Subject: Heavy-lift hexacopter for our canisters, 200 a year

Dear design office,

We supply dosing canisters to builders of crop-spraying and spreading equipment. Several of them now want to offer work from the air, and we'd like to sell them a complete carrier: an electric heavy-lift hexacopter that flies two of our canisters. We expect to take 200 aircraft a year.

A full canister weighs 25 kg and is 240 mm across. It is fixed from below by four M6 screws on a 130 mm square, and its outlet, at most 100 mm across, lies in the middle between them. It needs 12 V and CAN on a five-pin M12 A-coded plug. Canisters stay aboard: the crew fills them from above, and they discharge straight down, with at least 350 mm free under the outlets when the aircraft stands on the ground. One may empty before the other.

With both full, it should hover for 12 minutes. The crew changes batteries at the field's edge by hand, without tools, and no pack should weigh more than 10 kg.

Between fields it travels on a covered trailer. Folded, it must fit 1.7 m by 1.7 m and, canisters aside, stand no higher than 900 mm; folding must need no tools. Ready to fly but without canisters, it may weigh 75 kg, which four people can lift.

It works in drizzle, dust and drifting spray, and is rinsed afterwards. The pilot needs a camera view from level to straight down, warning of obstacles ahead, and the height over the crop.

We understand that you machine, cut, bend, weld and assemble in house, and that your suppliers cover castings, forgings, extrusions, mouldings, composites, printed parts, rubber, coatings and electronics.

Kind regards,
Product management, dosing systems

**Design reasoning**

**What six rotors must lift**

I budget 31 kg for the airframe and 27.4 kg for batteries, so 58.4 kg ready to fly and 108.4 kg with both canisters. Hover then takes 108.4 × 9.81 / 6 = 177 N a rotor. Adding up aluminium pieces brings me nearer 66 kg, which would raise hover to 190 N, so I size the rotors for that. For control and gusts I want about twice hover: 353 N a rotor, or 2,118 N in all. That gives 2.0 g fully loaded, 2.6 g with one canister empty and 3.7 g with none aboard. The mountings of canisters and batteries must bear those last two, about 640 N a canister and 250 N a pack, which is still to be worked out.

**Canisters through the frame, batteries round it**

Slung under the frame, the canisters would have their lids beneath the deck, and the legs would have to grow to make room for them. I let them pass through the frame instead, in two round wells on the centre line, 160 mm ahead of and behind the middle. If one empties first, the moment is 25 × 9.81 × 0.16 = 39 N m. The four front and rear rotors act 996 mm from the middle, so each corrects by 10 N.

Each well is a rolled 0.91 mm aluminium shell, 260 mm inside, hung from a ring on the upper plate. The canister stands on two ribs between horns that centre it, and discharges through a 152 mm window whose edge is 420 mm above the ground. A tie between the floors makes one beam of the wells and carries the two M12 sockets.

The wells take the middle, so the batteries go outside, between the arms. Twelve minutes at an estimated 15 kW is 3.0 kWh. Four packs of 66.6 V and 16 Ah hold 4.26 kWh, or 3.4 kWh at 80% discharge. Three would give 2.6 kWh, which is too little. Two packs of double size would weigh 13.7 kg each, over the limit for one person; these weigh 6.85 kg. Two more packs would lift the 66 kg estimate to 80 kg, over the brief's 75.

The frame is two 7075 plates, 66 mm apart. At an arm's outer root screws, thrust makes 353 × (1,150 − 412) = 260 N m, which puts up to 3.8 kN into each plate. The upper one is squeezed and could buckle, so it is 3.04 mm thick; the lower one is pulled and has 1.9 mm.

**Arms that fold down**

Folded up, arms of this length would stand about 1.3 m high. Folded sideways, the motor's edge reaches 606 mm from its hinge, and the next hinge is 605 mm away, so the arms would have to be staggered in height. Folding down avoids both, and thrust then presses the joint's end faces together. The hinge lies 628 mm above the ground and the arm reaches 612 mm past it, so the folded lamp clears the floor by 16 mm. That fixes the motor circle at 2,300 mm. A hinge further out would allow longer arms, but widen the folded aircraft by twice the shift.

Thrust pulls on the hinge pin with about 353 × 545 / 69.5 = 2.8 kN, which is 28 MPa in the 8 mm pin in double shear. The lock on top sees only the drooping arm: about 15 N m over 80 mm, or 190 N. It is a sprung hook with a thumb lever. Disc springs squeeze friction washers in the hinge to give 12 N m, so an arm that slips from the hand is slowed.

The arm is a 50.8 × 1.5 mm 6061 tube. At the sleeve's mouth it takes 353 × 453 = 160 N m, or 58 MPa. Carbon would save about 0.15 kg an arm, less than 1% of take-off mass, and I would have to clamp and ream a laminate. Root socket and sleeve are cut from one extrusion, about 500 m a year. The sleeve is bored right through after extrusion, because the tube needs a true seat.

**Rotors and drive**

Neighbouring motors are 1,150 mm apart. Discs of 1,104 mm leave 46 mm between tips and use nearly all the room, since a larger disc needs less power for the same thrust. I expect 189 N for 8.8 N m at 2,300 rpm, and 360 N for 18 N m at 3,000 rpm. A direct-drive outrunner rated 9.5 N m, with 19 N m peak, would cover both by only 8% and 6%, which my estimate can't prove: the thrust stand must, or a stronger motor goes in. A geared motor would be smaller, but adds six gearboxes to lubricate and seal. At 60 rpm a volt, 66.6 V allows about 4,000 rpm unloaded, enough for the peak.

Torque goes from magnets to bell to hub. The 17 mm shaft carries thrust and bending in two 6903 bearings, and a circlip holds it in.

The blades fold on 8 mm shoulder screws. Each pulls with roughly 2 kN in hover, so the eye gets a lined bronze bush. At 2,400 blades a year I mould them in glass-filled nylon, with the neck cored by narrow slots to keep its walls even.

**Shells, legs and sensors**

Canopy and belly are about a metre across. For 200 of each I vacuum-form ASA and rout the openings; an injection tool of that size wouldn't earn its keep. The small clamps and battery latches are moulded, since each aircraft takes several. Plates, wells and baskets are laser-cut sheet.

Each skid is one bent 22.2 mm tube with two legs, and two braces stop the legs from spreading. The camera hangs on four silicone balls of 0.75 N/mm: with 0.34 kg that floats at 15 Hz, about half the 27 to 30 Hz of the rotors in hover without canisters. Its tilt motor gives 0.1 N m lasting, and a 190 g ball hung 20 mm off its pivot needs 0.04. Radars look ahead and down, and a range finder sits on the nose. All are bought, like the flight controller, radio, batteries and plugs.

**Leads, assembly and service**

Hover draws 15,000 / 66.6 = 225 A, or 37.5 A an arm. Two distribution boards each take two packs and feed three arms through fuses. Every arm has a 10 mm² pair and a signal lead. Two open coils in the root socket hold 90 mm of slack, of which folding takes 70. A rounded guide and a braided sleeve keep the leads out of the closing faces.

The lower plate is built up first: roots, posts, leg sockets, latches and boards. The upper plate closes it, then come belly shell, wells, baskets, camera and skids. Arms arrive as finished units with motor and controller, and are pinned on. Their leads are screwed down through two windows, which hatches then close. Canopy, propellers and batteries go on last. Once its case is off, a controller board comes away with five terminal screws and two plugs, and nothing is soldered on the aircraft.

**Against the brief**

- Two canisters of 25 kg: 1.9 to 2.0 times take-off weight by calculation; thrust to be tested.
- Canister fixing, outlet and plug: met, with 6.6 mm holes on a 130 mm square, 110 mm between the ribs for the 100 mm outlet, and five-pin M12 A sockets. Filling from above: met, through 262 mm canopy openings.
- 12 minutes: to be tested. At 15 kW and 80% discharge I get over 13 minutes. A cautious 29 kW would leave only 7, so a thrust stand must settle this first. Above 17 kW the packs must grow, for which the brief's 75 kg leaves room up to about 20 kW; beyond that the aircraft must be made lighter or its rotors more efficient, as packs for 29 kW would weigh nearly 12 kg each.
- 350 mm under the outlets: met, 420 mm.
- Packs under 10 kg, changed without tools: met, 6.85 kg, with a latch and a plug.
- Folded size: met, 1.52 m across and 790 mm high without canisters. Folding without tools: met, by a thumb lever on each arm.
- 75 kg without canisters: met on estimate, 58 to 66 kg before dampers, catches and longer nose; to be weighed.
- Drizzle, dust, spray and rinsing: to be tested. Boards are lacquered, controllers sealed, and the splash guards drain.
- Camera view: met when level; missed in part when steep. The tilt runs from 15° up to 90° down, but at about 75° down the front brace crosses the middle of the picture, and straight down it can still show, about 19° ahead of the middle. The camera must move forward past the brace, as far as its angle of view asks, and the lower plate needs a longer nose to carry it.
- Obstacle warning and height: one radar looks ahead and one down; how they read through spray and over crop is to be tested.

Three weak spots must be cured. The bare skids have no dampers: fully loaded on slippery ground I expect them to begin yielding at 0.6 m/s of sink, so I set the flight controller to land at 0.5 m/s at most. A gust can use up that margin and tip the aircraft with its rotors turning, so the skids must get dampers, sized by drop tests at full weight; their sag must still leave the folded arms clear of the ground. The model below has neither these dampers nor the arms' second catches nor the camera's new place, and I won't release it until all three are in. An arm's first bending mode lies near 25 Hz. The rotors pass it on the way up, but without canisters they hover close above it, at 27 to 30 Hz, so before release the arm's stiffness must be changed until the measured mode lies clear of every hover speed. The fold lever has no second catch. Each arm must get one that snaps in as the arm closes, holds it without the lever and is freed by hand, because an arm left unlocked can drop with its rotor turning as soon as thrust fades. The rotors turn freely when folded, so six red hook-and-loop straps, 25 by 600 mm, must come with the aircraft; they aren't in the model yet. One goes round both blades and the tube of each arm, about 470 mm in all, and comes off before flight. With only 16 mm under the folded arms, the aircraft should be folded on level ground.

design.py (build123d, millimetres) builds the pieces and their assembly, and ends with product, the parts list, where each made piece names the folder of its shop programs. Its other words: bodies: what moves as one, the first standing still; joins: how the copies of a body hold; joints: a tree, each at 0 in the pose drawn; stops: copies that meet at the end of a range; springs: their two ends; cables: drawn only; order: each copy with the way it comes from, and how far; show: about six seconds of the product at work; carries: the load of its use; yearly: how many are made in a year; spec: the ratings, loads, sizes and flows of such a product; drives: what moves each axis; tools: tool points with their payload; balances: it walks, flies, swims or balances. Part 1 of 4:

FILE: design.py
"""Heavy-lift hexacopter with two payload wells, four batteries and six arms that fold down. The nose points to -y."""

import functools
import math

from build123d import *


# ---------------------------------------------------------------- layout (h is the height over the arms' axes)
ARM_Z = 670
ARMS = range(6)
ARM_STEP = 60
ROTOR_R = 1150
ROTOR_ANGLE = 92
FOLD_R = 622  # the faces that meet in the fold
BAY_ANGLE = 25  # of a battery bay to the side arm
QUARTERS = [(1, 1), (-1, 1), (-1, -1), (1, -1)]  # mirrors of the front right quarter
CLEAR = {3: 3.4, 4: 4.5, 5: 5.5, 6: 6.6}  # clearance holes
MOULD_DRAFT, SHUT_OFF = 1, 3  # degrees on a wall, and where steel shuts on steel
PITCH = {3: 0.5, 4: 0.7, 5: 0.8, 6: 1, 12: 1.75, 16: 1.5}

# ---------------------------------------------------------------- canopy and belly shell
CANOPY_WALL = 2
CANOPY_TOP, CANOPY_EAVE, CANOPY_TIP, CANOPY_RIM = 120, 60, 38, -5
CANOPY_DRAFT, CANOPY_EDGE = 6, 10
TOP_NOSE, TOP_SHOULDER, TOP_SIDE = (90, -392), (123, -357), (197, -230)
EAVE_SIDE = (367, -104)
HORN_BACK = (262, -320), (100, -380), 345  # where the horns end inside the body
EAVE_R, EAVE_ACROSS = 449, (-107, 21)  # where a front horn leaves the body, along and across its arm
EAVE_BAY = (376, -194)
FRONT_TIP_R, SIDE_TIP_R, TIP_HALF = 514, 502, 35
TIP_NOTCH_R = 31.5
BAY_NOTCH_U, BAY_NOTCH_V, BAY_NOTCH_R, BAY_LIP = (362, 398), (-190, 50), 8, 42
POCKET = [(152, -356), (190, -290), (250, -405), (204, -430)]
POCKET_DRAFT, POCKET_CORNER, POCKET_FILLET, POCKET_RIM = 16, 12, 10, 8
DIMPLE_D = 22
COLLAR_MOUTH, COLLAR_D, COLLAR_FOOT, COLLAR_HOLE = 286, 275, 272, 262
COLLAR_CHAMFER, COLLAR_FLOOR = 7, 84
CANOPY_POST_R, SHOULDER_POST, SIDE_POST = 385, 30, 15
BELLY_WALL, BELLY_RIM, BELLY_POST_R, BELLY_POST = 1.6, -6, 355, 15
BELLY_NOSE, BELLY_BAY, BELLY_SIDE = (134, -446), (378, -192), (369, -105)
BELLY_SLOPES = (12, 14, 52, 12, 6, 12, 52)  # how far each wall leans in: nose, horn, tip, horn, bay, horn, tip
BELLY_NOTCH_HALF, BELLY_NOTCH_H, BELLY_BAY_H, BELLY_FILLET, BELLY_CORNER = 30, -30, -36.5, 10, 20

# ---------------------------------------------------------------- centre frame
PLATE, UPPER_PLATE = 1.9, 3.04
FRAME_HALF = 33
DECK, KEEL = FRAME_HALF + UPPER_PLATE, FRAME_HALF + PLATE
PLATE_NOSE, PLATE_ARM_R, PLATE_ARM_HALF, PLATE_BAY_U, PLATE_BAY_V = (135, -428), 426, 27, 370, (-188, 70)
PLATE_WINDOW = [(160, -90), (288, -74), (312, -130), (256, -250), (180, -240)]
PLATE_NOSE_WINDOW = [(58, -318), (102, -296), (150, -384), (58, -388)]
PLATE_CABLE_HOLE, PLATE_CABLE_AT, KEY_HOLE = 20, (112, 0), 7
HATCH, HATCH_WINDOW, HATCH_SCREW = (140, 126), (116, 96), (52, 56)  # over each distribution board
GROMMET_LIP, GROMMET_FLANGE = 2.5, 2
POST_D, POST_THREAD = 9.525, 12
WELL_Y, WELL_BORE, WELL_SHEET, WELL_TOP, WELL_BOTTOM = 160, 260, 0.91, 78, -250
WELL_D = WELL_BORE + 2 * WELL_SHEET
WELL_HOLE = 263.5
WELL_SLOTS, WELL_SLOT, WELL_SLOT_H = 24, (14, 64), -14
WELL_FLANGE_D, WELL_SCREW_R, WELL_SCREW_ANGLES = 300, 141, (45, 135, 225, 315)
# A canister of 240 stands on two ribs, between their horns, and is bolted to them from below with four M6 on a square of 130.
# It stays in its well: it is filled from above, and its valve or gate discharges through the floor's window
CANISTER_D, CANISTER_PLAY, CANISTER_BOLT, WELL_WINDOW, WELL_DRAIN = 240, 1, 65, 152, (8, 98)
WELL_RIB, WELL_RIB_Y, WELL_RIB_FLANGE, WELL_RIB_BEND, WELL_HORN = 25, 80, 25, 2, (10, 30)  # a horn's straight height and its whole
TIE_SCREW, TIE_EDGE = (8, 43), 8
PAYLOAD_SOCKET_X, PAYLOAD_SOCKET_HOLE, PAYLOAD_CABLE_AT, PAYLOAD_CABLE_HOLE = 34, 16.2, (62, 0), 18  # M12 A, IEC 61076-2-101: 12 V and CAN for each canister
SEAL_BORE, SEAL_D, SEAL_BELOW, SEAL_SQUEEZE = 260, 277, 4, 1.8  # the canopy squeezes the foam by 31%
TERRAIN_ANGLE, TERRAIN_R, TERRAIN_SCREW_R, TERRAIN_SCREW_HALF, TERRAIN_SIZE = -45, 124, 117, 14, (40, 54, 16)

# ---------------------------------------------------------------- battery bays (u outward, v along the bay toward the side arm)
BASKET_V, BASKET_BACK_U, BASKET_DEPTH, BASKET_WIDE = -90, 379, 106, 176
BASKET_SHEET, BASKET_BEND = 1.9, 2
BASKET_FLOOR, BASKET_RIM, BASKET_STAY = -216, -86, -6
BASKET_BAR, BASKET_STRUT, BASKET_POST, BASKET_VEE, BASKET_GUSSET = 8, 7, 12, 52, (24, 22)
BASKET_EAR = 8  # each side runs on up the back and is welded to the flange's edge
BASKET_SCREW_U, BASKET_SCREW_HALF, BASKET_FLANGE_U, BASKET_LIFT = 358, 62, 349, 5  # a basket goes on lifted, its flange over the latch
BATTERY_SIZE, BATTERY_U, BATTERY_HANDLE = (101, 170, 250), 432, 32
LATCH_H, LATCH_WIDE, LATCH_THICK, LATCH_ROOT, LATCH_U, LATCH_REACH, LATCH_SET = 12, 36, 2.5, 3.2, 381, 386, 1
LATCH_SCREW_U, LATCH_SCREW_HALF, LATCH_BOSS, LATCH_TAB, LATCH_RIB = 358, 7, 8, 28, 1.8
LATCH_HOOK, LATCH_RAMP, LATCH_WINDOW, LATCH_ROOM_U = 8, 14, 40, 365  # the barb's undercut in degrees, its lead-in, and the room that the tab is pushed into
PACK_KEY_U, PACK_KEY_WIDE, PACK_CHANNEL, PACK_LEAD_IN = 385, 36, 48, 6
PACK_LEDGE_H = 11.2  # the barb, which rises as it is bent back, still snaps in over a pack that stands 1 too high
SOCKET_V, SOCKET_FACE_U, SOCKET_H, SOCKET_SCREW_U = 26, 388, 24, (348, 362)

# ---------------------------------------------------------------- landing gear
SKID_D, SKID_BEND_R = 22.225, 50
SKID_WALL, BRACE_WALL = 3, 1.6
SKID_X, SKID_Y, SKID_LEAN = 486, 522, 25
SKID_JOG_Y, SKID_JOG_RISE = (208, 140), 44
LEG_AT, LEG_TOP, LEG_BOLT_H = (231, -310), 20, -66
LEG_SOCKET_D, LEG_SOCKET_NECK, LEG_SOCKET_BORE, LEG_SOCKET_END = 31, 28, 22.5, -78
BRACE_Z, BRACE_GAP, BRACE_KNEE = 298, 13, 70
CLAMP_WALL, CLAMP_HALF, CLAMP_REACH, CLAMP_GAP, CLAMP_EAR = 3.2, 26, 46, 0.5, 4
CLAMP_SCREWS = [(15, -19.5), (20, 20)]  # each half has clearance holes here and bosses opposite, so one shape serves for both
PEG_Y, PEG_D, PEG_HIGH, PEG_HOLE = (0, 32), 5.2, 4, 5.5  # a peg enters the leg and one the brace
CLAMP_BOSS_D, CLAMP_BOSS, CLAMP_PILOT, CLAMP_HOLE = 8.6, 12, 3.4, 4.7  # for thread-forming screws 4.2

# ---------------------------------------------------------------- fold (x from the faces that meet)
TUBE_D, TUBE_WALL, TUBE_FROM, TUBE_TO = 50.8, 1.5, 624, 1200
RING_D, RING_BORE, RIB, RIB_FLAT = 55, 51.1, 25, 28
RING_RAW, LEAD_IN = 50.5, 0.5  # a ring is extruded undersize and bored; bores, seats and the tube's ends are chamfered
DOWEL_D, DOWEL, DOWEL_PRESS, DOWEL_PLAY = 4, 12, 0.03, 0.02  # ISO 2338: one in the sleeve and one in the mount enter the tube and set the rotor's axis upright
RIB_FILLET = 7
ROOT_LENGTH, ROOT_SCREW_R, ROOT_SCREW_HALF, ROOT_BOSS = 327, (307, 412), 6, 12
HINGE_X, HINGE_H, HINGE_PIN, CHEEK_R, FORK_GAP, TONGUE, BUSH_D = -17, -42, 8, 11, 14.2, 12, 10
FOLD_RANGE, HEEL_H, TONGUE_FILLET, TONGUE_FOOT_H, TONGUE_END = 90, -58, 2.9, -35, 48  # the tongue runs straight from heel to pinch lug, so that its neck is 21 deep
HEEL_X, STOP_X, STOP_H = HINGE_X - CHEEK_R, -26, HINGE_H + CHEEK_R  # folded, the heel lies against a bridge between the cheeks
FORK_FLARE = (5, 1.5)  # the lead-in of each cheek
# Disc springs under the hinge pin's head squeeze the fork onto a friction washer on each side of the tongue; the nut is set until the fold takes 12 N m
HINGE_SHOULDER, BRAKE_WASHER, BRAKE_STACK, BRAKE_SHIM, BRAKE_DISC_D, BLADE_DISC_D, DISC_BORE = 30, 1, 6.2, 0.5, 20, 16, 8.2
NOSE_WIDE, NOSE_LENGTH, NOSE_H = 10.3, 4.5, 31  # on the sleeve: it enters the lever's slot and keys the shut fold against roll
GUIDE_BORE, GUIDE_LENGTH, GUIDE_BACK, LEAD_SLEEVE_D, LEAD_SLEEVE_R = 38, 12, 0.5, 20, 530
SLEEVE_LENGTH, SLEEVE_BOSS_H, SLEEVE_DOWEL_X = 75, 36, 10
PINCH_X, PINCH_H, PINCH_LUG_H, SLIT, SLIT_FROM = 61, -35.5, -43, 4, 38
LOCK_X, LOCK_H, CATCH_X, CATCH_H, LOCK_PIN = -14, 37, 58, 38, 6
LOCK_RANGE, LOCK_SLOT, LOCK_SLOT_H = 10, 10.4, 29.5
LEVER_WEB, LEVER_UNDER, LEVER_PLATE, LEVER_TAIL, LEVER_TIP, LEVER_EYE = 10, 10, 3.5, 18.5, 125, 6.5
LEVER_KINK, LEVER_RISE = 93, 5
LEVER_TOE = 7.4
HOOK, HOOK_PLAY = 10, 0.6  # a set screw in the hook takes up the play
HOOK_X = CATCH_X - LOCK_X + LOCK_PIN / 2 + HOOK_PLAY
LUG_H = round(LOCK_H + LEVER_UNDER * math.cos(math.radians(LOCK_RANGE)) - LEVER_TAIL * math.sin(math.radians(LOCK_RANGE)), 2)
SPRING_ARM, SPRING_D, SPRING_WIRE, SPRING_FREE, SPRING_COILS, SPRING_SEAT_D, SPRING_SEAT_H = 13.5, 7, 1.2, 25, 9, 7.5, 27.5
SPRING_CUP = 1
SPRING_FITTED = LOCK_H + LEVER_UNDER + SPRING_CUP - SPRING_SEAT_H
CABLE_CLAMP_R, CABLE_CLAMP_D, CABLE_CLAMP, LEAD_D, LEAD_T, LEAD_DROP, SIGNAL_D = 660, 50, 8, 7, 5.5, 9, 4
COIL_FROM, COIL_PITCH, COIL_R = 328, 96, 18
ANTENNA_R, ANTENNA_D, ANTENNA_TOP = 549, 21, 101
SADDLE_WALL, SADDLE_WIDE, SADDLE_BOSS_H, SADDLE_BOSS_D, SADDLE_SCREW_T, SADDLE_GAP = 3, 22, 41, 13.5, 36.5, 0.5

# ---------------------------------------------------------------- arm end (x from the rotor's axis)
MOUNT_FROM, MOUNT_RING_FROM, MOUNT_TO, MOUNT_SADDLE_H = -195, -128, 45, 10
MOUNT_TOP, MOUNT_UNDER, MOUNT_NECK, MOUNT_SHELF, MOUNT_SEAT = 32, 27.5, 14, 28, 40
MOUNT_LUG, MOUNT_LUG_H, MOUNT_SLIT, MOUNT_PINCH_X, MOUNT_PINCH_H = 10, -48, 2, (-32, 10), -38
MOUNT_STEP, MOUNT_STEP_H, MOUNT_SLOTS, MOUNT_SLOT_H = 34, -36, ((-182, -162), (-152, -132), (-104, -46)), (13.5, 21)
MOUNT_CABLE_X, MOUNT_CABLE_D, MOUNT_DOWEL_X = -112, 22, 27
PLUG_D, PLUG_FROM, PLUG_HEAD_D, PLUG_HEAD, PLUG_COLLAR_D, LAMP_LEAD_D = 23, 21, 28, 1.5, 12, 3  # the grommet in that hole
CAP_SCREW_X, CAP_SPIGOT, CAP_BORE, CAP_NECK, CAP_FLANGE, CAP_D = 38, 19, 39, 5, 7, 57
CAP_VENTS, CAP_VENT_R, CAP_VENT_D, LAMP_THREAD = 6, 14.7, 9, 12
CASE_X, CASE_LENGTH, CASE_WIDE, CASE_WALL, CASE_SKIN, CASE_RIM = -130, 126, 56, 3, 2.5, 34
CASE_FINS, CASE_FIN_END, CASE_FIN_TOP, CASE_FIN_ROOT, CASE_FIN_GAP = 5, -8, 63, 47, 6.4
CASE_CROSS_CUTS, CASE_TALL_END, CASE_TALL_TOP, CASE_LOW_TOP = (-45, -26), 38, 60, 52
CASE_GROOVE = (4, 1)
CASE_SCREW, CASE_PAD_D, CASE_THREAD_H = (55, 20), 7.8, 32
SCREW_SEAL, VENT_AT, VENT_HOLE, VENT = (3.6, 7.5, 1), (-20, 19.5), 2, (8, 0.3)  # a bonded seal under each screw; the case breathes through a membrane over a hole in the shelf
BOARD_H, BOARD_THICK, BOARD_SIZE, SWITCH_HIGH, HEAT_PAD = 38, 2, (118, 48), 1, 1
HEAT_PAD_H = BOARD_H + BOARD_THICK + SWITCH_HIGH
HEAT_SEAT_H, HEAT_SEAT_END, CASE_ROOF = HEAT_PAD_H + 0.8 * HEAT_PAD, -11.5, 44
GASKET, GASKET_WIDE, GASKET_BLOCK, CASE_NOTCH_WIDE, CASE_NOTCH_H = 2.5, 3.5, (31, 7.4), 31, 38.6  # the phase leads pass through its block
PHASE_D, PHASE_STEP, PHASE_H, PHASE_NOTCH = 4.6, 10, 35.5, 24
# Each heavy lead is soldered into a brass terminal on the bench. The terminals sit in pockets of gasket and grommet, and the board is screwed down on them
TERMINAL_HOLE, TERMINAL_POCKET_H, TERMINAL_WASHER = 4.3, 36.5, 1.5
PHASE_BLOCK, PHASE_CUP = (12, 7.938, 5), (3.6, 5.2)  # for 6 mm2
SUPPLY_HEX, SUPPLY_LENGTH, SUPPLY_CUP = 7.938, 14, (5.2, 6)  # for 10 mm2

# ---------------------------------------------------------------- motor and propeller (z from the motor's seat)
MOTOR_D, MOTOR_TOP = 122, 38.5
MOTOR_SCREW_R, MOTOR_SCREW_ANGLES = 35, (70, 110, 250, 290)
BASE_GUARD_D, BASE_GUARD, BASE_FLOOR, BASE_WALL, BASE_TOWER_D, BASE_TOP = 118, 2.5, 9.5, 2.5, 36, 34
STATOR_D, STATOR_BORE, STATOR_Z, STATOR_STACK, STATOR_SLOTS, WINDING_HEAD = 111, 82, 8, 20, 36, 4
MAGNETS, MAGNET_BORE = 42, 112
ROTOR_RING_BORE, ROTOR_RING_Z = 118, (7, 33)
BEARING_BORE, BEARING_D, BEARING_WIDE, BEARING_Z = 17, 30, 7, (6.5, 25)  # bearing 6903 2RS with C3 clearance
BEARING_LAND, BEARING_PRESS, HOUSING_PLAY = 27, 0.01, 0.02  # the inner rings are pressed on k5; the outer ones slide into H7 and are bonded
COVER_D, COVER_Z, COVER_SCREW_R, COVER_SCREW_ANGLES = 48, (2, 3.5), 20.5, (0, 120, 240)
SHAFT_BORE, SHAFT_BORE_TOP, SHAFT_END, SHAFT_SEAT, SHAFT_PRESS, SHAFT_HEAD, SHAFT_HEAD_HIGH = 10, 39, 4, 18, 0.06, 22, 3
CLIP_GROOVE, CLIP_WIDE, CLIP_THICK = 16.2, 1.1, 1  # DIN 471, 17 x 1
BELL_SKIN, BELL_SPIGOT, BELL_RIM_BORE, BELL_BOSS_D, BELL_BOSS_Z, BELL_NOSE_D = 2, 3, 112, 40, (35, 43), 21
BELL_VENTS, BELL_VENT, BELL_VENT_TOP = 18, 12.7, 36.2
BELL_HOLE_R, BELL_HOLE = 35, 4
HUB_SCREW_R, HUB_SCREW_ANGLES = 15, (45, 135, 225, 315)
PIVOT_R, PIVOT_PIN, PIVOT_SHOULDER = 45, 8, 25  # ISO 7379
PIVOT_BOSS_D, PIVOT_BOSS, PIVOT_PLAY, PIVOT_BUSH = 14, 4, 0.03, 10
HUB_END_R, HUB_WAIST, HUB_BOSS_D, YOKE_THICK, HUB_PLATE, HUB_PLATE_HOLE = 16, 12, 39, 13.5, 4.76, 14
WASHER_D, WASHER, BLADE_PLAY = 30, 0.8, 0.2
DISC_SEAT_D, DISC_SEAT = 16.2, 1  # two disc springs in the yoke squeeze the root between its washers with 140 N, whose friction of 0.5 N m holds a stowed blade
BLADE_ROOT, BLADE_ROOT_R, BLADE_HEEL, BLADE_NECK, BLADE_DRAFT = 12, 16, 15.6, 17, 1
# Narrow slots core the neck from below. They run with the pull, and fade out as the skin over them grows to the blade's thickness
CORE_SLOT, CORE_END, CORE_DEEP, EYE_SLOT_R, EYE_SLOT_ANGLE = 2.6, 150, 4, 10.2, 84
CORE_STARTS = [(43, 21.4), (34.5, 15.8), (-3, EYE_SLOT_R), (8, 3.4), (8, -3.4), (-3, -EYE_SLOT_R), (23, -16.4)]  # from the leading edge back
CORE_SKINS = (4, 4, 4.2, 4.4, 5, 6.6)  # at the root and the first five stations
YOKE_Z = BELL_BOSS_Z[1]
BLADE_Z = YOKE_Z + YOKE_THICK + BLADE_PLAY + WASHER
HUB_PLATE_Z = BLADE_Z + BLADE_ROOT + WASHER
PIVOT_SEAT_Z = HUB_PLATE_Z + HUB_PLATE - PIVOT_SHOULDER
# span from the pivot, leading edge, trailing edge, pitch angle, thickness, height of the leading edge over the root's underside
# The blade rises from its root, so that its pull takes the thrust's moment off the neck; its sections are thick enough not to flutter under 3900 rpm, even warm and moist.
BLADE_ROWS = [(30, 17, -28, 8, 10.8, 8.4), (44, 25, -44, 12.5, 9.6, 12), (58, 28, -51, 15.5, 8.4, 15.5), (100, 27, -48, 17.5, 6.2, 18.5), (160, 25, -43, 16, 5.8, 19),
              (230, 22, -36, 14, 5.5, 19), (300, 20, -30, 12.5, 5.2, 18.5), (370, 17, -24, 11, 4.6, 18), (440, 14, -18, 10, 3.6, 17.5), (507, 12, -12, 9, 2.4, 17)]
NECK_EDGES = {30: 3.6, 44: 1.8, 58: 1.2}  # the square root fades into the aerofoil as its edges thin down
BLADE_EDGE, BLADE_CAMBER, BLADE_TAPER = 0.9, 0.05, 1.25  # twisted by its load, a rotor gives 189 N for 8.8 N m at 2300 rpm, and 360 N for 18 N m at 3000 rpm
BLADE_RANGE = (-110.9, 122.7)  # back and forward, until the blade meets the yoke

# ---------------------------------------------------------------- sensors and electronics
NOSE_SENSORS_X, SENSOR_SIZE, SENSOR_Y, SENSOR_H = (0, 109), (68, 24, 74), -456, 10
SENSOR_SHEET, SENSOR_BEND, SENSOR_BRACKET, SENSOR_FOOT_Y, SENSOR_FOOT_SCREW, SENSOR_SCREW_H = 2.66, 3, 36, -402, (10, -414), (2, 26)
SENSOR_BRACKET_H, SENSOR_CABLE_H, SENSOR_CABLE_HOLE, CAMERA_CABLE_HOLE = 35, -16, 8, 16
CAMERA_AT, CAMERA_D, CAMERA_HALF = (0, -368, -240), 78, 25
CAMERA_POST_AT, CAMERA_POST, CAMERA_PLATE, DAMPER_AT, DAMPER = (38, 24), 132, (120, 92), (50, 36), 15
DAMPER_D, DAMPER_HOLE, DAMPER_LIP, DAMPER_BORE, YOKE_PLATE = 17, 8, (10.5, 2), 4, PLATE  # the gimbal floats on four soft balls at 15 Hz, half the rotors' slowest turn
CAMERA_PLATE_H = -KEEL - CAMERA_POST - PLATE
POWER_BOARD_X, POWER_BOARD, POWER_BOARD_THICK, POWER_BOARD_SCREW, POWER_BOARD_POST = 200, (110, 90), 2.4, (50, 40), 10
GUARD, GUARD_WALL, GUARD_FLOOR, GUARD_PLAY, GUARD_HOLE = (124, 104), 1.6, 1.2, 0.3, 13
# place, size; each has an ear for a screw at both ends. The first two stand on the hatches, the others on the upper plate
MODULES = {"Flight controller": ((-POWER_BOARD_X, 0), (80, 50, 18)), "Signal hub": ((POWER_BOARD_X, 0), (80, 50, 16)),
           "Power module": ((0, -345), (56, 40, 15)), "Radio": ((0, 355), (80, 58, 22))}
MODULE_EAR, MODULE_EAR_THICK, MODULE_SCREW_Y, MODULE_SOCKET_STEP = 10, 2.5, 14, 12
TERMINAL_HIGH, LEAD_RISE = 10.5, 0.2  # M6 screw terminals on a distribution board, and the slope at which a lead leaves one
# the plus and minus terminal of each pair of leads on a distribution board, x outward
POWER_PADS = {"front pack": ((12, -35), (32, -35)), "rear pack": ((12, 35), (32, 35)), "front arm": ((-30, -35), (-10, -35)), "rear arm": ((-30, 35), (-10, 35)),
              "side arm": ((44, 10), (44, -10)), "tie": ((-46, 10), (-46, -10))}
# the two terminals that each arm's fuse is bolted across: on the bus, and before the arm's plus terminal
FUSE_PADS = {"front arm": ((12, -18.5), (-30, -18.5)), "rear arm": ((12, 18.5), (-30, 18.5)), "side arm": ((-16, 0), (26, 0))}  # BS88 LET, 42 between centres
PINS, PIN_STEP, PIN_HOLE = 5, 2.54, 1.475  # each terminal is pressed in on 5 x 5 pins
AVIONICS_PAD_X, AVIONICS_H = -31, 17
SUPPLY_PADS, PHASE_PAD_X, SIGNAL_LEAD_X, LAMP_LEAD_X = ((18, 5.5), (18, -5.5)), 51, 10.5, 25.5  # at a controller board, plus first
PHASE_PADS = [(PHASE_PAD_X, n * PHASE_STEP) for n in (1, 0, -1)]
SIGNAL_SOCKET, LAMP_SOCKET = (3, 0), (39.5, -3)  # keyed, under the board: JST GH with 3 and 2 poles

LOW, HIGH = (Align.CENTER, Align.CENTER, Align.MIN), (Align.CENTER, Align.CENTER, Align.MAX)
UP, DOWN = (0, 0, 1), (0, 0, -1)


# ================================================================ helpers
def polar(r, angle, across=0.0):
    a = math.radians(angle)
    return r * math.cos(a) - across * math.sin(a), r * math.sin(a) + across * math.cos(a)


def front_arm(r, across):
    return polar(r, -ARM_STEP, across)


def bay(u, v):
    return polar(u, -BAY_ANGLE, v)


def quartered(points):
    """Each point of the front right quarter, in all four quarters."""
    return [(sx * x, sy * y) for sx, sy in QUARTERS for x, y in points]


def all_round(points):
    """The closed outline of which the points are the front right quarter, from the nose to the side."""
    half = [*points, *[(p[0], -p[1], *p[2:]) for p in points[::-1]]]
    return [*half, *[(-p[0], *p[1:]) for p in half[::-1]]]


def corner(before, at, after, radius):
    """Start, middle and end of the arc that rounds a corner."""
    a, b = (before - at).normalized(), (after - at).normalized()
    half = math.acos(max(-1, min(1, a.dot(b)))) / 2
    reach = radius / math.tan(half)
    return at + a * reach, at + (a + b).normalized() * (radius / math.sin(half) - radius), at + b * reach


def rounded_path(points, radii, closed=False):
    edges, stops = [], []
    for k, (p, r) in enumerate(zip(points, radii)):
        stops.append(corner(points[k - 1], p, points[(k + 1) % len(points)], r) if r else (p, None, p))
    for k, (start, middle, end) in enumerate(stops):
        if middle is not None:
            edges.append(Edge.make_three_point_arc(start, middle, end))
        following = stops[(k + 1) % len(stops)][0]
        if (closed or k < len(stops) - 1) and (following - end).length > 1e-5:
            edges.append(Edge.make_line(end, following))
    return Wire(edges)


def outline(points, radius=0):
    """A face through points (x, y) or (x, y, corner radius)."""
    if sum(a[0] * b[1] - a[1] * b[0] for a, b in zip(points, [*points[1:], points[0]])) < 0:
        points = points[::-1]
    return Face(rounded_path([Vector(p[0], p[1]) for p in points], [p[2] if len(p) > 2 else radius for p in points], closed=True))


def span(xs, ys, radius=0):
    return outline([(xs[0], ys[0]), (xs[1], ys[0]), (xs[1], ys[1]), (xs[0], ys[1])], radius)


def turned(profile):
    """A body of revolution about z, from points (radius, z)."""
    with BuildPart() as body:
        with BuildSketch(Plane.XZ):
            add(outline(profile))
        revolve(axis=Axis.Z)
    return body.part


def tube_profile(bore, outside, length, edge=0.3):
    return [(bore / 2, 0), (outside / 2 - edge, 0), (outside / 2, edge), (outside / 2, length - edge), (outside / 2 - edge, length), (bore / 2, length)]


def rod(start, way, d, length):
    """A cylinder from start along way: the room of a hole."""
    return Solid.make_cylinder(d / 2, length, Plane(start, z_dir=way))


def at(x, y, z, up=UP):
    return Location(Plane((x, y, z), z_dir=up))


# ================================================================ canopy and belly shell
def skirt(a, b, draft=CANOPY_DRAFT):
    """The facet that falls from the edge a to b, leaning out to its right."""
    out = Vector(b[1] - a[1], a[0] - b[0]).normalized() * math.tan(math.radians(draft))
    return a, b, tuple(Vector(a) + (out - Vector(UP)) * 50)


def faceted(facets, inside, inset, low, high):
    """The convex body round the point inside, between two heights, that the facets bound: its edges rounded, its skin moved in by inset."""
    with BuildPart() as body:
        with Locations((0, 0, low - 5)):
            Box(1200, 1200, high - CANOPY_EDGE - low + 5, align=LOW)
        for a, b, c in ([Vector(p) for p in facet] for facet in facets):
            normal = (b - a).cross(c - a).normalized()
            normal = -normal if normal.dot(Vector(inside) - a) > 0 else normal
            split(bisect_by=Plane(a - normal * CANOPY_EDGE, z_dir=normal), keep=Keep.BOTTOM)
        offset(amount=CANOPY_EDGE - inset)
        split(bisect_by=Plane.XY.offset(low))
    return body.part


def mirrored(facets, sx, sy):
    return [[(sx * x, sy * y, h) for x, y, h in facet] for facet in facets]


POCKET_FLOOR, DIMPLE_FLOOR = DECK + SHOULDER_POST + CANOPY_WALL, DECK + SIDE_POST + CANOPY_WALL


def pocket(corners, grown):
    """The recess in a shoulder that a screw sits in."""
    with BuildPart() as recess:
        with BuildSketch(Plane.XY.offset(POCKET_FLOOR - grown)):
            add(outline(corners, POCKET_CORNER))
            if grown:
                offset(amount=grown * math.tan(math.radians(45 - POCKET_DRAFT / 2)))
        extrude(amount=CANOPY_TOP - POCKET_FLOOR + 5, taper=-POCKET_DRAFT)
        fillet(recess.edges().group_by(Axis.Z)[0], POCKET_FILLET + grown)
    return recess.part


@functools.cache
def canopy_body(inset, low):
    """The canopy as a solid down to low: its outside, or with inset the room under it."""
    top = lambda p: (*p, CANOPY_TOP)
    eave = lambda p: (*p, CANOPY_EAVE)
    tip = lambda p: (*p, CANOPY_TIP)
    cheek, shoulder = (eave(front_arm(EAVE_R, across)) for across in EAVE_ACROSS)
    nose, bay_end, flank, side = map(eave, ((0, cheek[1]), bay(*EAVE_BAY), EAVE_SIDE, (EAVE_SIDE[0], 0)))
    tip_in, tip_out, side_tip = map(tip, (front_arm(FRONT_TIP_R, -TIP_HALF), front_arm(FRONT_TIP_R, TIP_HALF), (SIDE_TIP_R, -TIP_HALF)))
    slopes = [(top(TOP_NOSE), cheek, nose), (top(TOP_NOSE), cheek, shoulder), (top(TOP_NOSE), top(TOP_SHOULDER), shoulder),
              (top(TOP_SHOULDER), top(TOP_SIDE), shoulder), (top(TOP_SIDE), shoulder, flank), (top(TOP_SIDE), flank, side)]
    skirts = [skirt(nose, cheek), skirt(cheek, shoulder), skirt(shoulder, flank), skirt(flank, side)]
    front_horn = [(cheek, shoulder, tip_in), (shoulder, flank, tip_out), skirt(cheek, tip_in), skirt(tip_in, tip_out), skirt(tip_out, bay_end), skirt(eave(HORN_BACK[0]), eave(HORN_BACK[1]), 0)]
    side_horn = [(flank, side, side_tip), skirt(side_tip, tip((SIDE_TIP_R, 0))), skirt(eave((HORN_BACK[2], 0)), eave((HORN_BACK[2], -1)), 0), skirt(flank, side_tip)]
    side_horn += mirrored(side_horn[-1:], 1, -1)
    core = [facet for sx, sy in QUARTERS for facet in mirrored(slopes + skirts, sx, sy)]
    floor, chamfer_h = COLLAR_FLOOR - inset, CANOPY_TOP - COLLAR_CHAMFER - inset * 0.4
    collar = turned([(0, floor), (COLLAR_FOOT / 2 + inset, floor, 3 + inset), (COLLAR_D / 2 + inset, chamfer_h, CANOPY_EDGE - inset),
                     (COLLAR_MOUTH / 2 + inset * 0.4, CANOPY_TOP - inset, CANOPY_EDGE - inset), (COLLAR_MOUTH / 2 + 8, CANOPY_TOP - inset), (COLLAR_MOUTH / 2 + 8, CANOPY_TOP + 1), (0, CANOPY_TOP + 1)])
    dimple = turned([(0, DIMPLE_FLOOR - inset), (DIMPLE_D / 2 + inset * 0.4, DIMPLE_FLOOR - inset), (DIMPLE_D / 2 + inset * 0.4 + 9, DIMPLE_FLOOR - inset + 9), (0, DIMPLE_FLOOR + 9)])
    with BuildPart() as body:
        add(faceted(core, (0, 0, 0), inset, low, CANOPY_TOP))
        add(pocket(POCKET, inset), mode=Mode.SUBTRACT)
        fillet(body.edges(Select.NEW).sort_by(SortBy.LENGTH, reverse=True), POCKET_RIM - inset)
        add([faceted(facets, inside, inset, low, POCKET_FLOOR - 1) for facets, inside in ((front_horn, (220, -400, 0)), (side_horn, (420, 0, 0)))])
        split(bisect_by=Plane.XZ)
        split(bisect_by=Plane.YZ)
        mirror(about=Plane.XZ)
        mirror(about=Plane.YZ)
        with Locations((0, WELL_Y), (0, -WELL_Y)):
            add(collar, mode=Mode.SUBTRACT)
        with Locations((CANOPY_POST_R, 0), (-CANOPY_POST_R, 0)):
            add(dimple, mode=Mode.SUBTRACT)
    return body.part


def bay_notches():
    return [outline([(sx * x, sy * y) for x, y in (bay(u, v) for u, v in zip((*BAY_NOTCH_U, *BAY_NOTCH_U[::-1]), (*BAY_NOTCH_V[:1] * 2, *BAY_NOTCH_V[1:] * 2)))], BAY_NOTCH_R) for sx, sy in QUARTERS]


def tip_r(k):
    return FRONT_TIP_R if k % 3 else SIDE_TIP_R


def make_canopy():
    with BuildPart() as canopy:
        add(canopy_body(0, CANOPY_RIM))
        add(canopy_body(CANOPY_WALL, CANOPY_RIM - 1), mode=Mode.SUBTRACT)
        with BuildSketch(Plane.XY.offset(BAY_LIP)):
            add(bay_notches())
        extrude(amount=CANOPY_RIM - BAY_LIP - 1, mode=Mode.SUBTRACT)
        for k in ARMS:
            with BuildSketch(Plane((*polar(tip_r(k) - 4, k * ARM_STEP), 0), x_dir=(*polar(0, k * ARM_STEP, 1), 0), z_dir=(*polar(1, k * ARM_STEP), 0))):
                Circle(TIP_NOTCH_R)
                Rectangle(2 * TIP_NOTCH_R, 10, align=(Align.CENTER, Align.MAX))
            extrude(amount=12, mode=Mode.SUBTRACT)
        with BuildSketch():
            with Locations((0, WELL_Y), (0, -WELL_Y)):
                Circle(COLLAR_HOLE / 2)
            with PolarLocations(CANOPY_POST_R, len(ARMS)):
                Circle(CLEAR[5] / 2)  # wide for M4: the canopy grows in the sun
        extrude(amount=CANOPY_TOP, mode=Mode.SUBTRACT)
    return canopy.part


BELLY_FLOOR = -KEEL - BELLY_POST - BELLY_WALL


def belly_outline(h, inset):
    """The belly shell's outline at a height, moved in by inset."""
    rim = [(0, BELLY_NOSE[1]), BELLY_NOSE, front_arm(FRONT_TIP_R + 2, -TIP_HALF - 2), front_arm(FRONT_TIP_R + 2, TIP_HALF + 2), bay(*BELLY_BAY), BELLY_SIDE, (SIDE_TIP_R + 2, -TIP_HALF - 2), (SIDE_TIP_R + 2, 0)]
    deep, walls = BELLY_RIM - BELLY_FLOOR, []
    for a, b, lean in zip(rim, rim[1:], BELLY_SLOPES):
        out = Vector(b[1] - a[1], a[0] - b[0]).normalized()
        walls.append((out, out.dot(Vector(a)) - lean * (BELLY_RIM - h) / deep - inset * math.hypot(1, lean / deep)))
    return all_round([((p * n.Y - q * m.Y) / turn, (q * m.X - p * n.X) / turn) for (m, p), (n, q) in zip(walls, walls[1:]) for turn in [m.cross(n).Z]])


def belly_body(inset, high):
    with BuildPart() as body:
        for h in (BELLY_FLOOR + inset, high):
            with BuildSketch(Plane.XY.offset(h)):
                add(outline(belly_outline(h, inset)))
        loft(ruled=True)
        fillet([edge for edge in body.edges() if abs((edge % 0).Z) > 0.3], BELLY_CORNER - inset)
        fillet(body.edges().group_by(Axis.Z)[0], BELLY_FILLET - inset)
    return body.part


LATCH_SCREWS = quartered([bay(LATCH_SCREW_U, BASKET_V + v) for v in (-LATCH_SCREW_HALF, LATCH_SCREW_HALF)])


def camera_posts():
    return [(sx * CAMERA_POST_AT[0], CAMERA_AT[1] + sy * CAMERA_POST_AT[1]) for sx, sy in QUARTERS]


def belly_arm_notches():
    return [outline([polar(r, k * ARM_STEP, t) for r, t in ((440, -BELLY_NOTCH_HALF), (535, -BELLY_NOTCH_HALF), (535, BELLY_NOTCH_HALF), (440, BELLY_NOTCH_HALF))], BAY_NOTCH_R) for k in ARMS]


def belly_sensor_notches():
    return [span((x - SENSOR_BRACKET / 2 - 1.5, x + SENSOR_BRACKET / 2 + 1.5), (BELLY_NOSE[1] - 14, BELLY_NOSE[1] + 24), BAY_NOTCH_R) for x in NOSE_SENSORS_X]


def belly_holes():
    return [*[((0, y), WELL_HOLE + 2) for y in (WELL_Y, -WELL_Y)], *[(p, LEG_SOCKET_NECK + 4) for p in quartered([LEG_AT])],
            *[(p, 12.5) for p in camera_posts()], (CAMERA_AT[:2], CAMERA_CABLE_HOLE), (PAYLOAD_CABLE_AT, PAYLOAD_CABLE_HOLE), *[(p, KEY_HOLE) for p in LATCH_SCREWS], *[(polar(BELLY_POST_R, k * ARM_STEP), CLEAR[5]) for k in ARMS]]


def make_belly_shell():
    with BuildPart() as shell:
        add(belly_body(0, BELLY_RIM))
        add(belly_body(BELLY_WALL, BELLY_RIM + 1), mode=Mode.SUBTRACT)
        for notches, h in ((belly_arm_notches(), BELLY_NOTCH_H), (bay_notches() + belly_sensor_notches(), BELLY_BAY_H)):
            with BuildSketch(Plane.XY.offset(h)):
                add(notches)
            extrude(amount=-h, mode=Mode.SUBTRACT)
        with BuildSketch(Plane.XY.offset(BELLY_FLOOR)):
            for place, d in belly_holes():
                with Locations(place):
                    Circle(d / 2)
        extrude(amount=BELLY_WALL, mode=Mode.SUBTRACT)
    return shell.part


# ================================================================ centre frame
ROOT_SCREWS = [polar(r, k * ARM_STEP, t) for k in ARMS for r in ROOT_SCREW_R for t in (-ROOT_SCREW_HALF, ROOT_SCREW_HALF)]
WELL_POSTS = [(x, y + dy) for y in (-WELL_Y, WELL_Y) for x, dy in (polar(WELL_SCREW_R, a) for a in WELL_SCREW_ANGLES)]
BASKET_POSTS = quartered([bay(BASKET_SCREW_U, BASKET_V + v) for v in (-BASKET_SCREW_HALF, BASKET_SCREW_HALF)])
SOCKET_SCREWS = quartered([bay(u, SOCKET_V) for u in SOCKET_SCREW_U])
SENSOR_FEET = [(x + s * SENSOR_FOOT_SCREW[0], SENSOR_FOOT_SCREW[1]) for x in NOSE_SENSORS_X for s in (-1, 1)]
POWER_BOARD_POSTS = [(side * POWER_BOARD_X + sx * POWER_BOARD_SCREW[0], sy * POWER_BOARD_SCREW[1]) for side in (1, -1) for sx, sy in QUARTERS]
MODULE_SCREWS = [(x + s * (size[0] + MODULE_EAR) / 2, y + s * MODULE_SCREW_Y) for (x, y), size in MODULES.values() for s in (-1, 1)]
HATCH_THREADS, DECK_THREADS = [(x - POWER_BOARD_X, y) for x, y in MODULE_SCREWS[2:4]], MODULE_SCREWS[4:]
HATCH_HOLES = [(k * HATCH_SCREW[0], s * HATCH_SCREW[1]) for k in (-1, 0, 1) for s in (-1, 1)]
HATCH_SCREWS = [(side * POWER_BOARD_X + x, y) for side in (1, -1) for x, y in HATCH_HOLES]
PLATE_CABLES = [(s * PLATE_CABLE_AT[0], PLATE_CABLE_AT[1]) for s in (1, -1)]
CANOPY_POSTS = [polar(CANOPY_POST_R, k * ARM_STEP) for k in ARMS]
BELLY_POSTS = [polar(BELLY_POST_R, k * ARM_STEP) for k in ARMS]


def centre_plate(thick, stop, holes, slots=(), windows=()):
    """stop: the edge behind each basket."""
    edge = [(*PLATE_NOSE, 10), (*front_arm(PLATE_ARM_R, -PLATE_ARM_HALF - 12), 10), (*front_arm(PLATE_ARM_R, PLATE_ARM_HALF), 6), (*bay(PLATE_BAY_U, PLATE_BAY_V[0]), 4),
            *stop, (*bay(PLATE_BAY_U, PLATE_BAY_V[1]), 10), (PLATE_ARM_R, -PLATE_ARM_HALF, 6)]
    with BuildPart() as plate:
        with BuildSketch():
            add(outline(all_round(edge)))
            for sx, sy in QUARTERS:
                for window in (PLATE_WINDOW, PLATE_NOSE_WINDOW):
                    add(outline([(sx * x, sy * y) for x, y in window], 10), mode=Mode.SUBTRACT)
            for places, d in [([(0, WELL_Y), (0, -WELL_Y)], WELL_HOLE), (ROOT_SCREWS + WELL_POSTS + BASKET_POSTS, CLEAR[5]), *holes]:
                with Locations(places):
                    Circle(d / 2, mode=Mode.SUBTRACT)
            for x, y in slots:
                with Locations((x, y)):
                    SlotCenterToCenter(2 * LATCH_SET, CLEAR[3], rotation=math.copysign(BAY_ANGLE, x * y), mode=Mode.SUBTRACT)
            for x in windows:
                with Locations((x, 0)):
                    RectangleRounded(*HATCH_WINDOW, 6, mode=Mode.SUBTRACT)
        extrude(amount=thick)
    return plate.part


def bay_tongue(root, tip, wide, radii):
    """A tongue or notch in the middle of a plate's edge behind a basket."""
    side = [(root, radii[0]), (tip, radii[1])]
    return [(*bay(u, BASKET_V + s * wide / 2), r) for s in (-1, 1) for u, r in side[::-s]]


def make_lower_plate():
    """Each latch is screwed through two slots, and is set so that its tip touches the pack. A key runs in the pack's channel, so that it goes in one way round only."""
    near, far = BASKET_V - BASKET_WIDE / 2 + 10, BASKET_V + BASKET_WIDE / 2 - 10
    stop = [(*bay(u, v), 4) for u, v in ((PLATE_BAY_U, near - 6), (BASKET_BACK_U, near), (BASKET_BACK_U, far), (PLATE_BAY_U, far + 6))]
    stop[2:2] = bay_tongue(BASKET_BACK_U, PACK_KEY_U, PACK_KEY_WIDE, (1, 2))
    return centre_plate(PLATE, stop, [(quartered([LEG_AT]), LEG_SOCKET_NECK + 0.4), (camera_posts(), CLEAR[5]), ([CAMERA_AT[:2]], CAMERA_CABLE_HOLE),
                               (BELLY_POSTS + SENSOR_FEET, CLEAR[4]), (POWER_BOARD_POSTS, CLEAR[3])], LATCH_SCREWS)


def upper_plate_blank():
    """A straight driver reaches every terminal of a distribution board through the window over it."""
    return centre_plate(UPPER_PLATE, bay_tongue(PLATE_BAY_U, LATCH_ROOM_U, LATCH_WINDOW, (1.5, 3)), [(PLATE_CABLES, PLATE_CABLE_HOLE), (quartered([LEG_AT]), CLEAR[6]), (CANOPY_POSTS, CLEAR[4]), (SOCKET_SCREWS, CLEAR[3])],
                        windows=(POWER_BOARD_X, -POWER_BOARD_X))


def make_upper_plate():
    with BuildPart() as plate:
        add(upper_plate_blank())
        add([rod((x, y, 0), UP, d, UPPER_PLATE) for places, d in ((DECK_THREADS, 3), (HATCH_SCREWS, 4)) for x, y in places], mode=Mode.SUBTRACT)
    return plate.part


def hatch_blank():
    with BuildPart() as blank:
        with BuildSketch():
            RectangleRounded(*HATCH, 8)
            with Locations(HATCH_HOLES):
                Circle(CLEAR[4] / 2, mode=Mode.SUBTRACT)
        extrude(amount=UPPER_PLATE)
    return blank.part


def make_hatch():
    """It shuts the window over a distribution board, and carries the flight controller or the signal hub."""
    with BuildPart() as hatch:
        add(hatch_blank())
        add([rod((x, y, 0), UP, 3, UPPER_PLATE) for x, y in HATCH_THREADS], mode=Mode.SUBTRACT)
    return hatch.part


def post_profile(length):
    r, core, deep = POST_D / 2, (5 - PITCH[5]) / 2, POST_THREAD + 3
    end = [(0, deep + core * 0.6), (core, deep), (core, POST_THREAD), (2.5, POST_THREAD), (2.5, 0), (r - 0.4, 0), (r, 0.4)]
    return [*end, *[(x, length - z) for x, z in end[::-1]]]


def make_frame_post():
    return turned(post_profile(2 * FRAME_HALF))


def make_camera_post():
    return turned(post_profile(CAMERA_POST))


def make_well_wall():
    with BuildPart() as wall:
        with BuildSketch(Plane.XY.offset(WELL_BOTTOM)):
            Circle(WELL_D / 2)
            Circle(WELL_BORE / 2, mode=Mode.SUBTRACT)
        extrude(amount=WELL_TOP - WELL_BOTTOM)
        with BuildPart(mode=Mode.PRIVATE) as slot:
            with BuildSketch(Plane.YZ.offset(WELL_BORE / 2 - 2)):
                with Locations((0, WELL_SLOT_H)):
                    SlotOverall(WELL_SLOT[1], WELL_SLOT[0], rotation=90)
            extrude(amount=5)
        with PolarLocations(0, WELL_SLOTS, 180 / WELL_SLOTS):
            add(slot.part, mode=Mode.SUBTRACT)
    return wall.part


def make_well_flange():
    with BuildPart() as flange:
        with BuildSketch():
            Circle(WELL_FLANGE_D / 2)
            Circle(WELL_D / 2 + 0.2, mode=Mode.SUBTRACT)
            with Locations([polar(WELL_SCREW_R, a) for a in WELL_SCREW_ANGLES]):
                Circle(CLEAR[6] / 2, mode=Mode.SUBTRACT)
        extrude(amount=PLATE)
    return flange.part


TERRAIN_SCREWS = [polar(TERRAIN_SCREW_R, TERRAIN_ANGLE, s * TERRAIN_SCREW_HALF) for s in (-1, 1)]
TIE_SCREWS = quartered([TIE_SCREW])


def make_well_floor():
    with BuildPart() as floor:
        with BuildSketch():
            Circle(WELL_BORE / 2 - 0.2)
            RectangleRounded(WELL_WINDOW, WELL_WINDOW, 10, mode=Mode.SUBTRACT)
            with Locations(TERRAIN_SCREWS):
                Circle(CLEAR[3] / 2, mode=Mode.SUBTRACT)
            with Locations([(s * TIE_SCREW[0], WELL_Y - TIE_SCREW[1]) for s in (1, -1)]):
                Circle(CLEAR[4] / 2, mode=Mode.SUBTRACT)
            with PolarLocations(WELL_DRAIN[1], 2, 90):
                Circle(WELL_DRAIN[0] / 2, mode=Mode.SUBTRACT)
        extrude(amount=PLATE)
    return floor.part


RIB_BEND_H = WELL_RIB - PLATE - WELL_RIB_BEND

def rib_web(reach=0):
    """A rib's web, as (x, z), with a horn at each end that leads the canister in; reach: how far the flange stands up from it, unbent."""
    end, horn = math.sqrt((WELL_BORE / 2 - 0.1) ** 2 - (WELL_RIB_Y + PLATE) ** 2), math.sqrt(((CANISTER_D + CANISTER_PLAY) / 2) ** 2 - WELL_RIB_Y ** 2)
    half = [(end, 0, 0), (end, WELL_RIB + WELL_HORN[1], 0), (end - 2, WELL_RIB + WELL_HORN[1], 0), (horn, WELL_RIB + WELL_HORN[0], 0), (horn, RIB_BEND_H - PLATE, 3),
            (WELL_WINDOW / 2, RIB_BEND_H - PLATE, 1.5), (WELL_WINDOW / 2, RIB_BEND_H + reach, 0)]
    return outline([*half, *[(-x, z, r) for x, z, r in half[::-1]]])


def make_well_rib():
    """x and y about the well's axis; it stands on z = 0."""
    with BuildPart() as rib:
        with BuildSketch(Plane.XZ.offset(-WELL_RIB_Y)):
            add(rib_web())
        extrude(amount=-PLATE)
        with BuildSketch(Plane.YZ):
            add(bent_strip([(WELL_RIB_Y, 0), (WELL_RIB_Y, WELL_RIB - PLATE), (WELL_RIB_Y - WELL_RIB_FLANGE, WELL_RIB - PLATE)], PLATE, WELL_RIB_BEND))
        extrude(amount=WELL_WINDOW / 2, both=True)
        add([rod((s * CANISTER_BOLT, CANISTER_BOLT, WELL_RIB), DOWN, CLEAR[6], PLATE) for s in (1, -1)], mode=Mode.SUBTRACT)
    return rib.part


PAYLOAD_SOCKETS = [(s * PAYLOAD_SOCKET_X, 0) for s in (1, -1)]


def make_well_tie():
    """It joins the two floors, so that the wells span the frame as one beam and hand the payload to the front and rear arms. Its wings carry the payload sockets."""
    with BuildPart() as tie:
        with BuildSketch():
            add(outline(all_round([(TIE_SCREW[0] + TIE_EDGE, -TIE_SCREW[1] - TIE_EDGE), (PAYLOAD_SOCKET_X + 14, -10)]), 6))
            for places, d in ((TIE_SCREWS, CLEAR[4]), (PAYLOAD_SOCKETS, PAYLOAD_SOCKET_HOLE)):
                with Locations(places):
                    Circle(d / 2, mode=Mode.SUBTRACT)
        extrude(amount=PLATE)
    return tie.part


def make_payload_socket():
    """Its flange's seat is z = 0, and the plug comes from above it."""
    return turned([(0, -13), (5, -13), (8, -9), (8, -3), (10, -3), (10, 0), (8, 0), (8, 9.6), (7.6, 10), (6, 10), (6, 1), (4.2, 1), (4.2, 9.5), (0, 9.5)])


SEAL_HIGH = COLLAR_FLOOR - CANOPY_WALL - WELL_TOP + SEAL_SQUEEZE


def make_well_seal():
    return turned([(SEAL_BORE / 2, 0), (WELL_D / 2 + 0.2, 0), (WELL_D / 2 + 0.2, -SEAL_BELOW),
                   (SEAL_D / 2, -SEAL_BELOW), (SEAL_D / 2, SEAL_HIGH, 1), (SEAL_BORE / 2, SEAL_HIGH, 1)])


# ================================================================ battery bays (x outward from the basket's back, y along the bay, z = h)
def bent_strip(points, thick, inside):
    """The section of bent sheet whose one face follows the points; the sheet lies to their right."""
    p = [Vector(*q) for q in points]
    right = [Vector((b - a).Y, -(b - a).X).normalized() for a, b in zip(p, p[1:])]
    near, far = [(*points[0], 0)], [(*tuple(p[0] + right[0] * thick)[:2], 0)]
    for q, m, n in zip(p[1:], right, right[1:]):
        left_turn = m.cross(n).Z > 0
        other = q + (m + n) * (thick / (1 + m.dot(n)))
        near.append((q.X, q.Y, inside if left_turn else inside + thick))
        far.append((other.X, other.Y, inside + thick if left_turn else inside))
    return outline([*near, (*points[-1], 0), (*tuple(p[-1] + right[-1] * thick)[:2], 0), *far[::-1]])


BASKET_INNER = BASKET_WIDE / 2 - BASKET_SHEET
BASKET_FLOOR_END, BASKET_TOP = BASKET_DEPTH - BASKET_SHEET, DECK + BASKET_SHEET


def basket_back_windows():
    """In the back, as (y, h)."""
    return [span((-LATCH_WINDOW / 2, LATCH_WINDOW / 2), (-KEEL - BASKET_LIFT - 2, DECK + 6), 2),
            *[span((s * 8, s * (BASKET_INNER - 16)), hs, 8) for s in (1, -1) for hs in ((BASKET_FLOOR + 18, BASKET_RIM - 44), (BASKET_RIM - 32, -KEEL - 18))]]


def basket_flange_window():
    """The latch's window goes on round the bend, as (x, y)."""
    return span((LATCH_ROOM_U - BASKET_BACK_U, 6), (-LATCH_WINDOW / 2, LATCH_WINDOW / 2), 2)


def basket_floor_windows():
    return [span((20, BASKET_DEPTH - 18), (s * 8, s * (BASKET_INNER - 16)), 8) for s in (1, -1)]


def make_basket_back():
    with BuildPart() as back:
        with BuildSketch(Plane.XZ):
            add(bent_strip([(BASKET_FLOOR_END, BASKET_FLOOR), (0, BASKET_FLOOR), (0, DECK), (BASKET_FLANGE_U - BASKET_BACK_U, DECK)], BASKET_SHEET, BASKET_BEND))
        extrude(amount=BASKET_INNER, both=True)
        with BuildSketch(Plane.YZ):
            add(basket_back_windows())
        extrude(amount=BASKET_SHEET, mode=Mode.SUBTRACT)
        with BuildSketch(Plane.XY.offset(BASKET_FLOOR)):
            add(basket_floor_windows())
            with Locations([(BASKET_FLOOR_END, s * BASKET_INNER) for s in (1, -1)]):
                Rectangle(4, 4, rotation=45)  # room for the wall's bends
        extrude(amount=BASKET_SHEET, mode=Mode.SUBTRACT)
        with BuildSketch(Plane.XY.offset(DECK - BASKET_BEND)):
            add(basket_flange_window())
            with Locations([(BASKET_SCREW_U - BASKET_BACK_U, s * BASKET_SCREW_HALF) for s in (1, -1)]):
                Circle(CLEAR[6] / 2)  # wide for M5: they lie beyond a bend
        extrude(amount=BASKET_BEND + BASKET_SHEET, mode=Mode.SUBTRACT)
    return back.part


def basket_front_windows():
    """Between the posts and the two struts of the vee, as (y, h); a gusset hangs from the rim's middle."""
    low, high, edge = BASKET_FLOOR + BASKET_BAR, BASKET_RIM - BASKET_BAR, BASKET_WIDE / 2 - BASKET_POST
    half = [(BASKET_VEE - BASKET_STRUT / 2, high), (BASKET_GUSSET[0] / 2, high)]
    return [outline([(0, low + BASKET_STRUT), *half, (0, high - BASKET_GUSSET[1]), *[(-y, h) for y, h in half[::-1]]], 2),
            *[outline([(s * BASKET_STRUT * 0.65, low), (s * edge, low), (s * edge, high), (s * (BASKET_VEE + BASKET_STRUT / 2), high)], 2) for s in (1, -1)]]


def basket_side():
    """A side's outline and its windows, as (x, h): a post runs down the back from the flange, and a stay from it to the foot of the front post."""
    low, high, post = BASKET_FLOOR + BASKET_BAR, BASKET_RIM - BASKET_BAR, BASKET_DEPTH - BASKET_POST
    stay = lambda h: BASKET_BAR + (post - 2 * BASKET_BAR - BASKET_STRUT) * (BASKET_STAY - h) / (BASKET_STAY - BASKET_FLOOR)
    edge = [(0, BASKET_FLOOR), (BASKET_DEPTH, BASKET_FLOOR), (BASKET_DEPTH, BASKET_RIM), (stay(BASKET_RIM) + BASKET_STRUT, BASKET_RIM, 3), (BASKET_BAR + BASKET_STRUT, BASKET_STAY, 30),
            (BASKET_BAR + BASKET_STRUT, BASKET_TOP, 6), (-BASKET_EAR, BASKET_TOP), (-BASKET_EAR, DECK - 3), (0, DECK - 3 - BASKET_EAR, 3)]
    windows = [outline([(BASKET_BAR, low), (stay(low), low), (stay(high), high), (BASKET_BAR, high)], 2),
               outline([(stay(low) + BASKET_STRUT, low), (post, low), (post, high), (stay(high) + BASKET_STRUT, high)], 2),
               outline([(BASKET_BAR, BASKET_RIM), (stay(BASKET_RIM), BASKET_RIM), (BASKET_BAR, BASKET_STAY)], 2)]
    return edge, windows


def make_basket_wall():
    edge, windows = basket_side()
    with BuildPart() as wall:
        with BuildSketch(Plane.XY.offset(BASKET_FLOOR)):
            add(bent_strip([(-BASKET_EAR, -BASKET_INNER), (BASKET_FLOOR_END, -BASKET_INNER), (BASKET_FLOOR_END, BASKET_INNER), (-BASKET_EAR, BASKET_INNER)], BASKET_SHEET, BASKET_BEND))
        extrude(amount=BASKET_TOP - BASKET_FLOOR)
        with BuildSketch(Plane.XZ):
            add(outline(edge))
            add(windows, mode=Mode.SUBTRACT)
        extrude(amount=BASKET_WIDE, both=True, mode=Mode.INTERSECT)
        with BuildSketch(Plane.YZ.offset(BASKET_FLOOR_END)):
            add(basket_front_windows())
        extrude(amount=BASKET_SHEET, mode=Mode.SUBTRACT)
    return wall.part


LATCH_HEEL, LATCH_FRONT, LATCH_TIP = (u - BASKET_BACK_U for u in (LATCH_SCREW_U - 14, LATCH_U, LATCH_REACH))
HOOK_SLOPE = math.tan(math.radians(LATCH_HOOK))
LATCH_THROAT = LATCH_H + (LATCH_TIP - LATCH_FRONT) * HOOK_SLOPE
LATCH_LEAN = (LATCH_H + FRAME_HALF) * math.tan(math.radians(MOULD_DRAFT))


def latch_outside(side):
    """A side view given the latch's width, which narrows upward by the draft."""
    with BuildPart() as body:
        with BuildSketch(Plane.XZ):
            add(outline(side))
        extrude(amount=LATCH_WIDE, both=True)
        with BuildSketch(Plane.XY.offset(-FRAME_HALF)):
            Rectangle(100, LATCH_WIDE)
        extrude(amount=FRAME_HALF + LATCH_H + LATCH_TAB + 1, taper=SHUT_OFF, mode=Mode.INTERSECT)
    return body.part
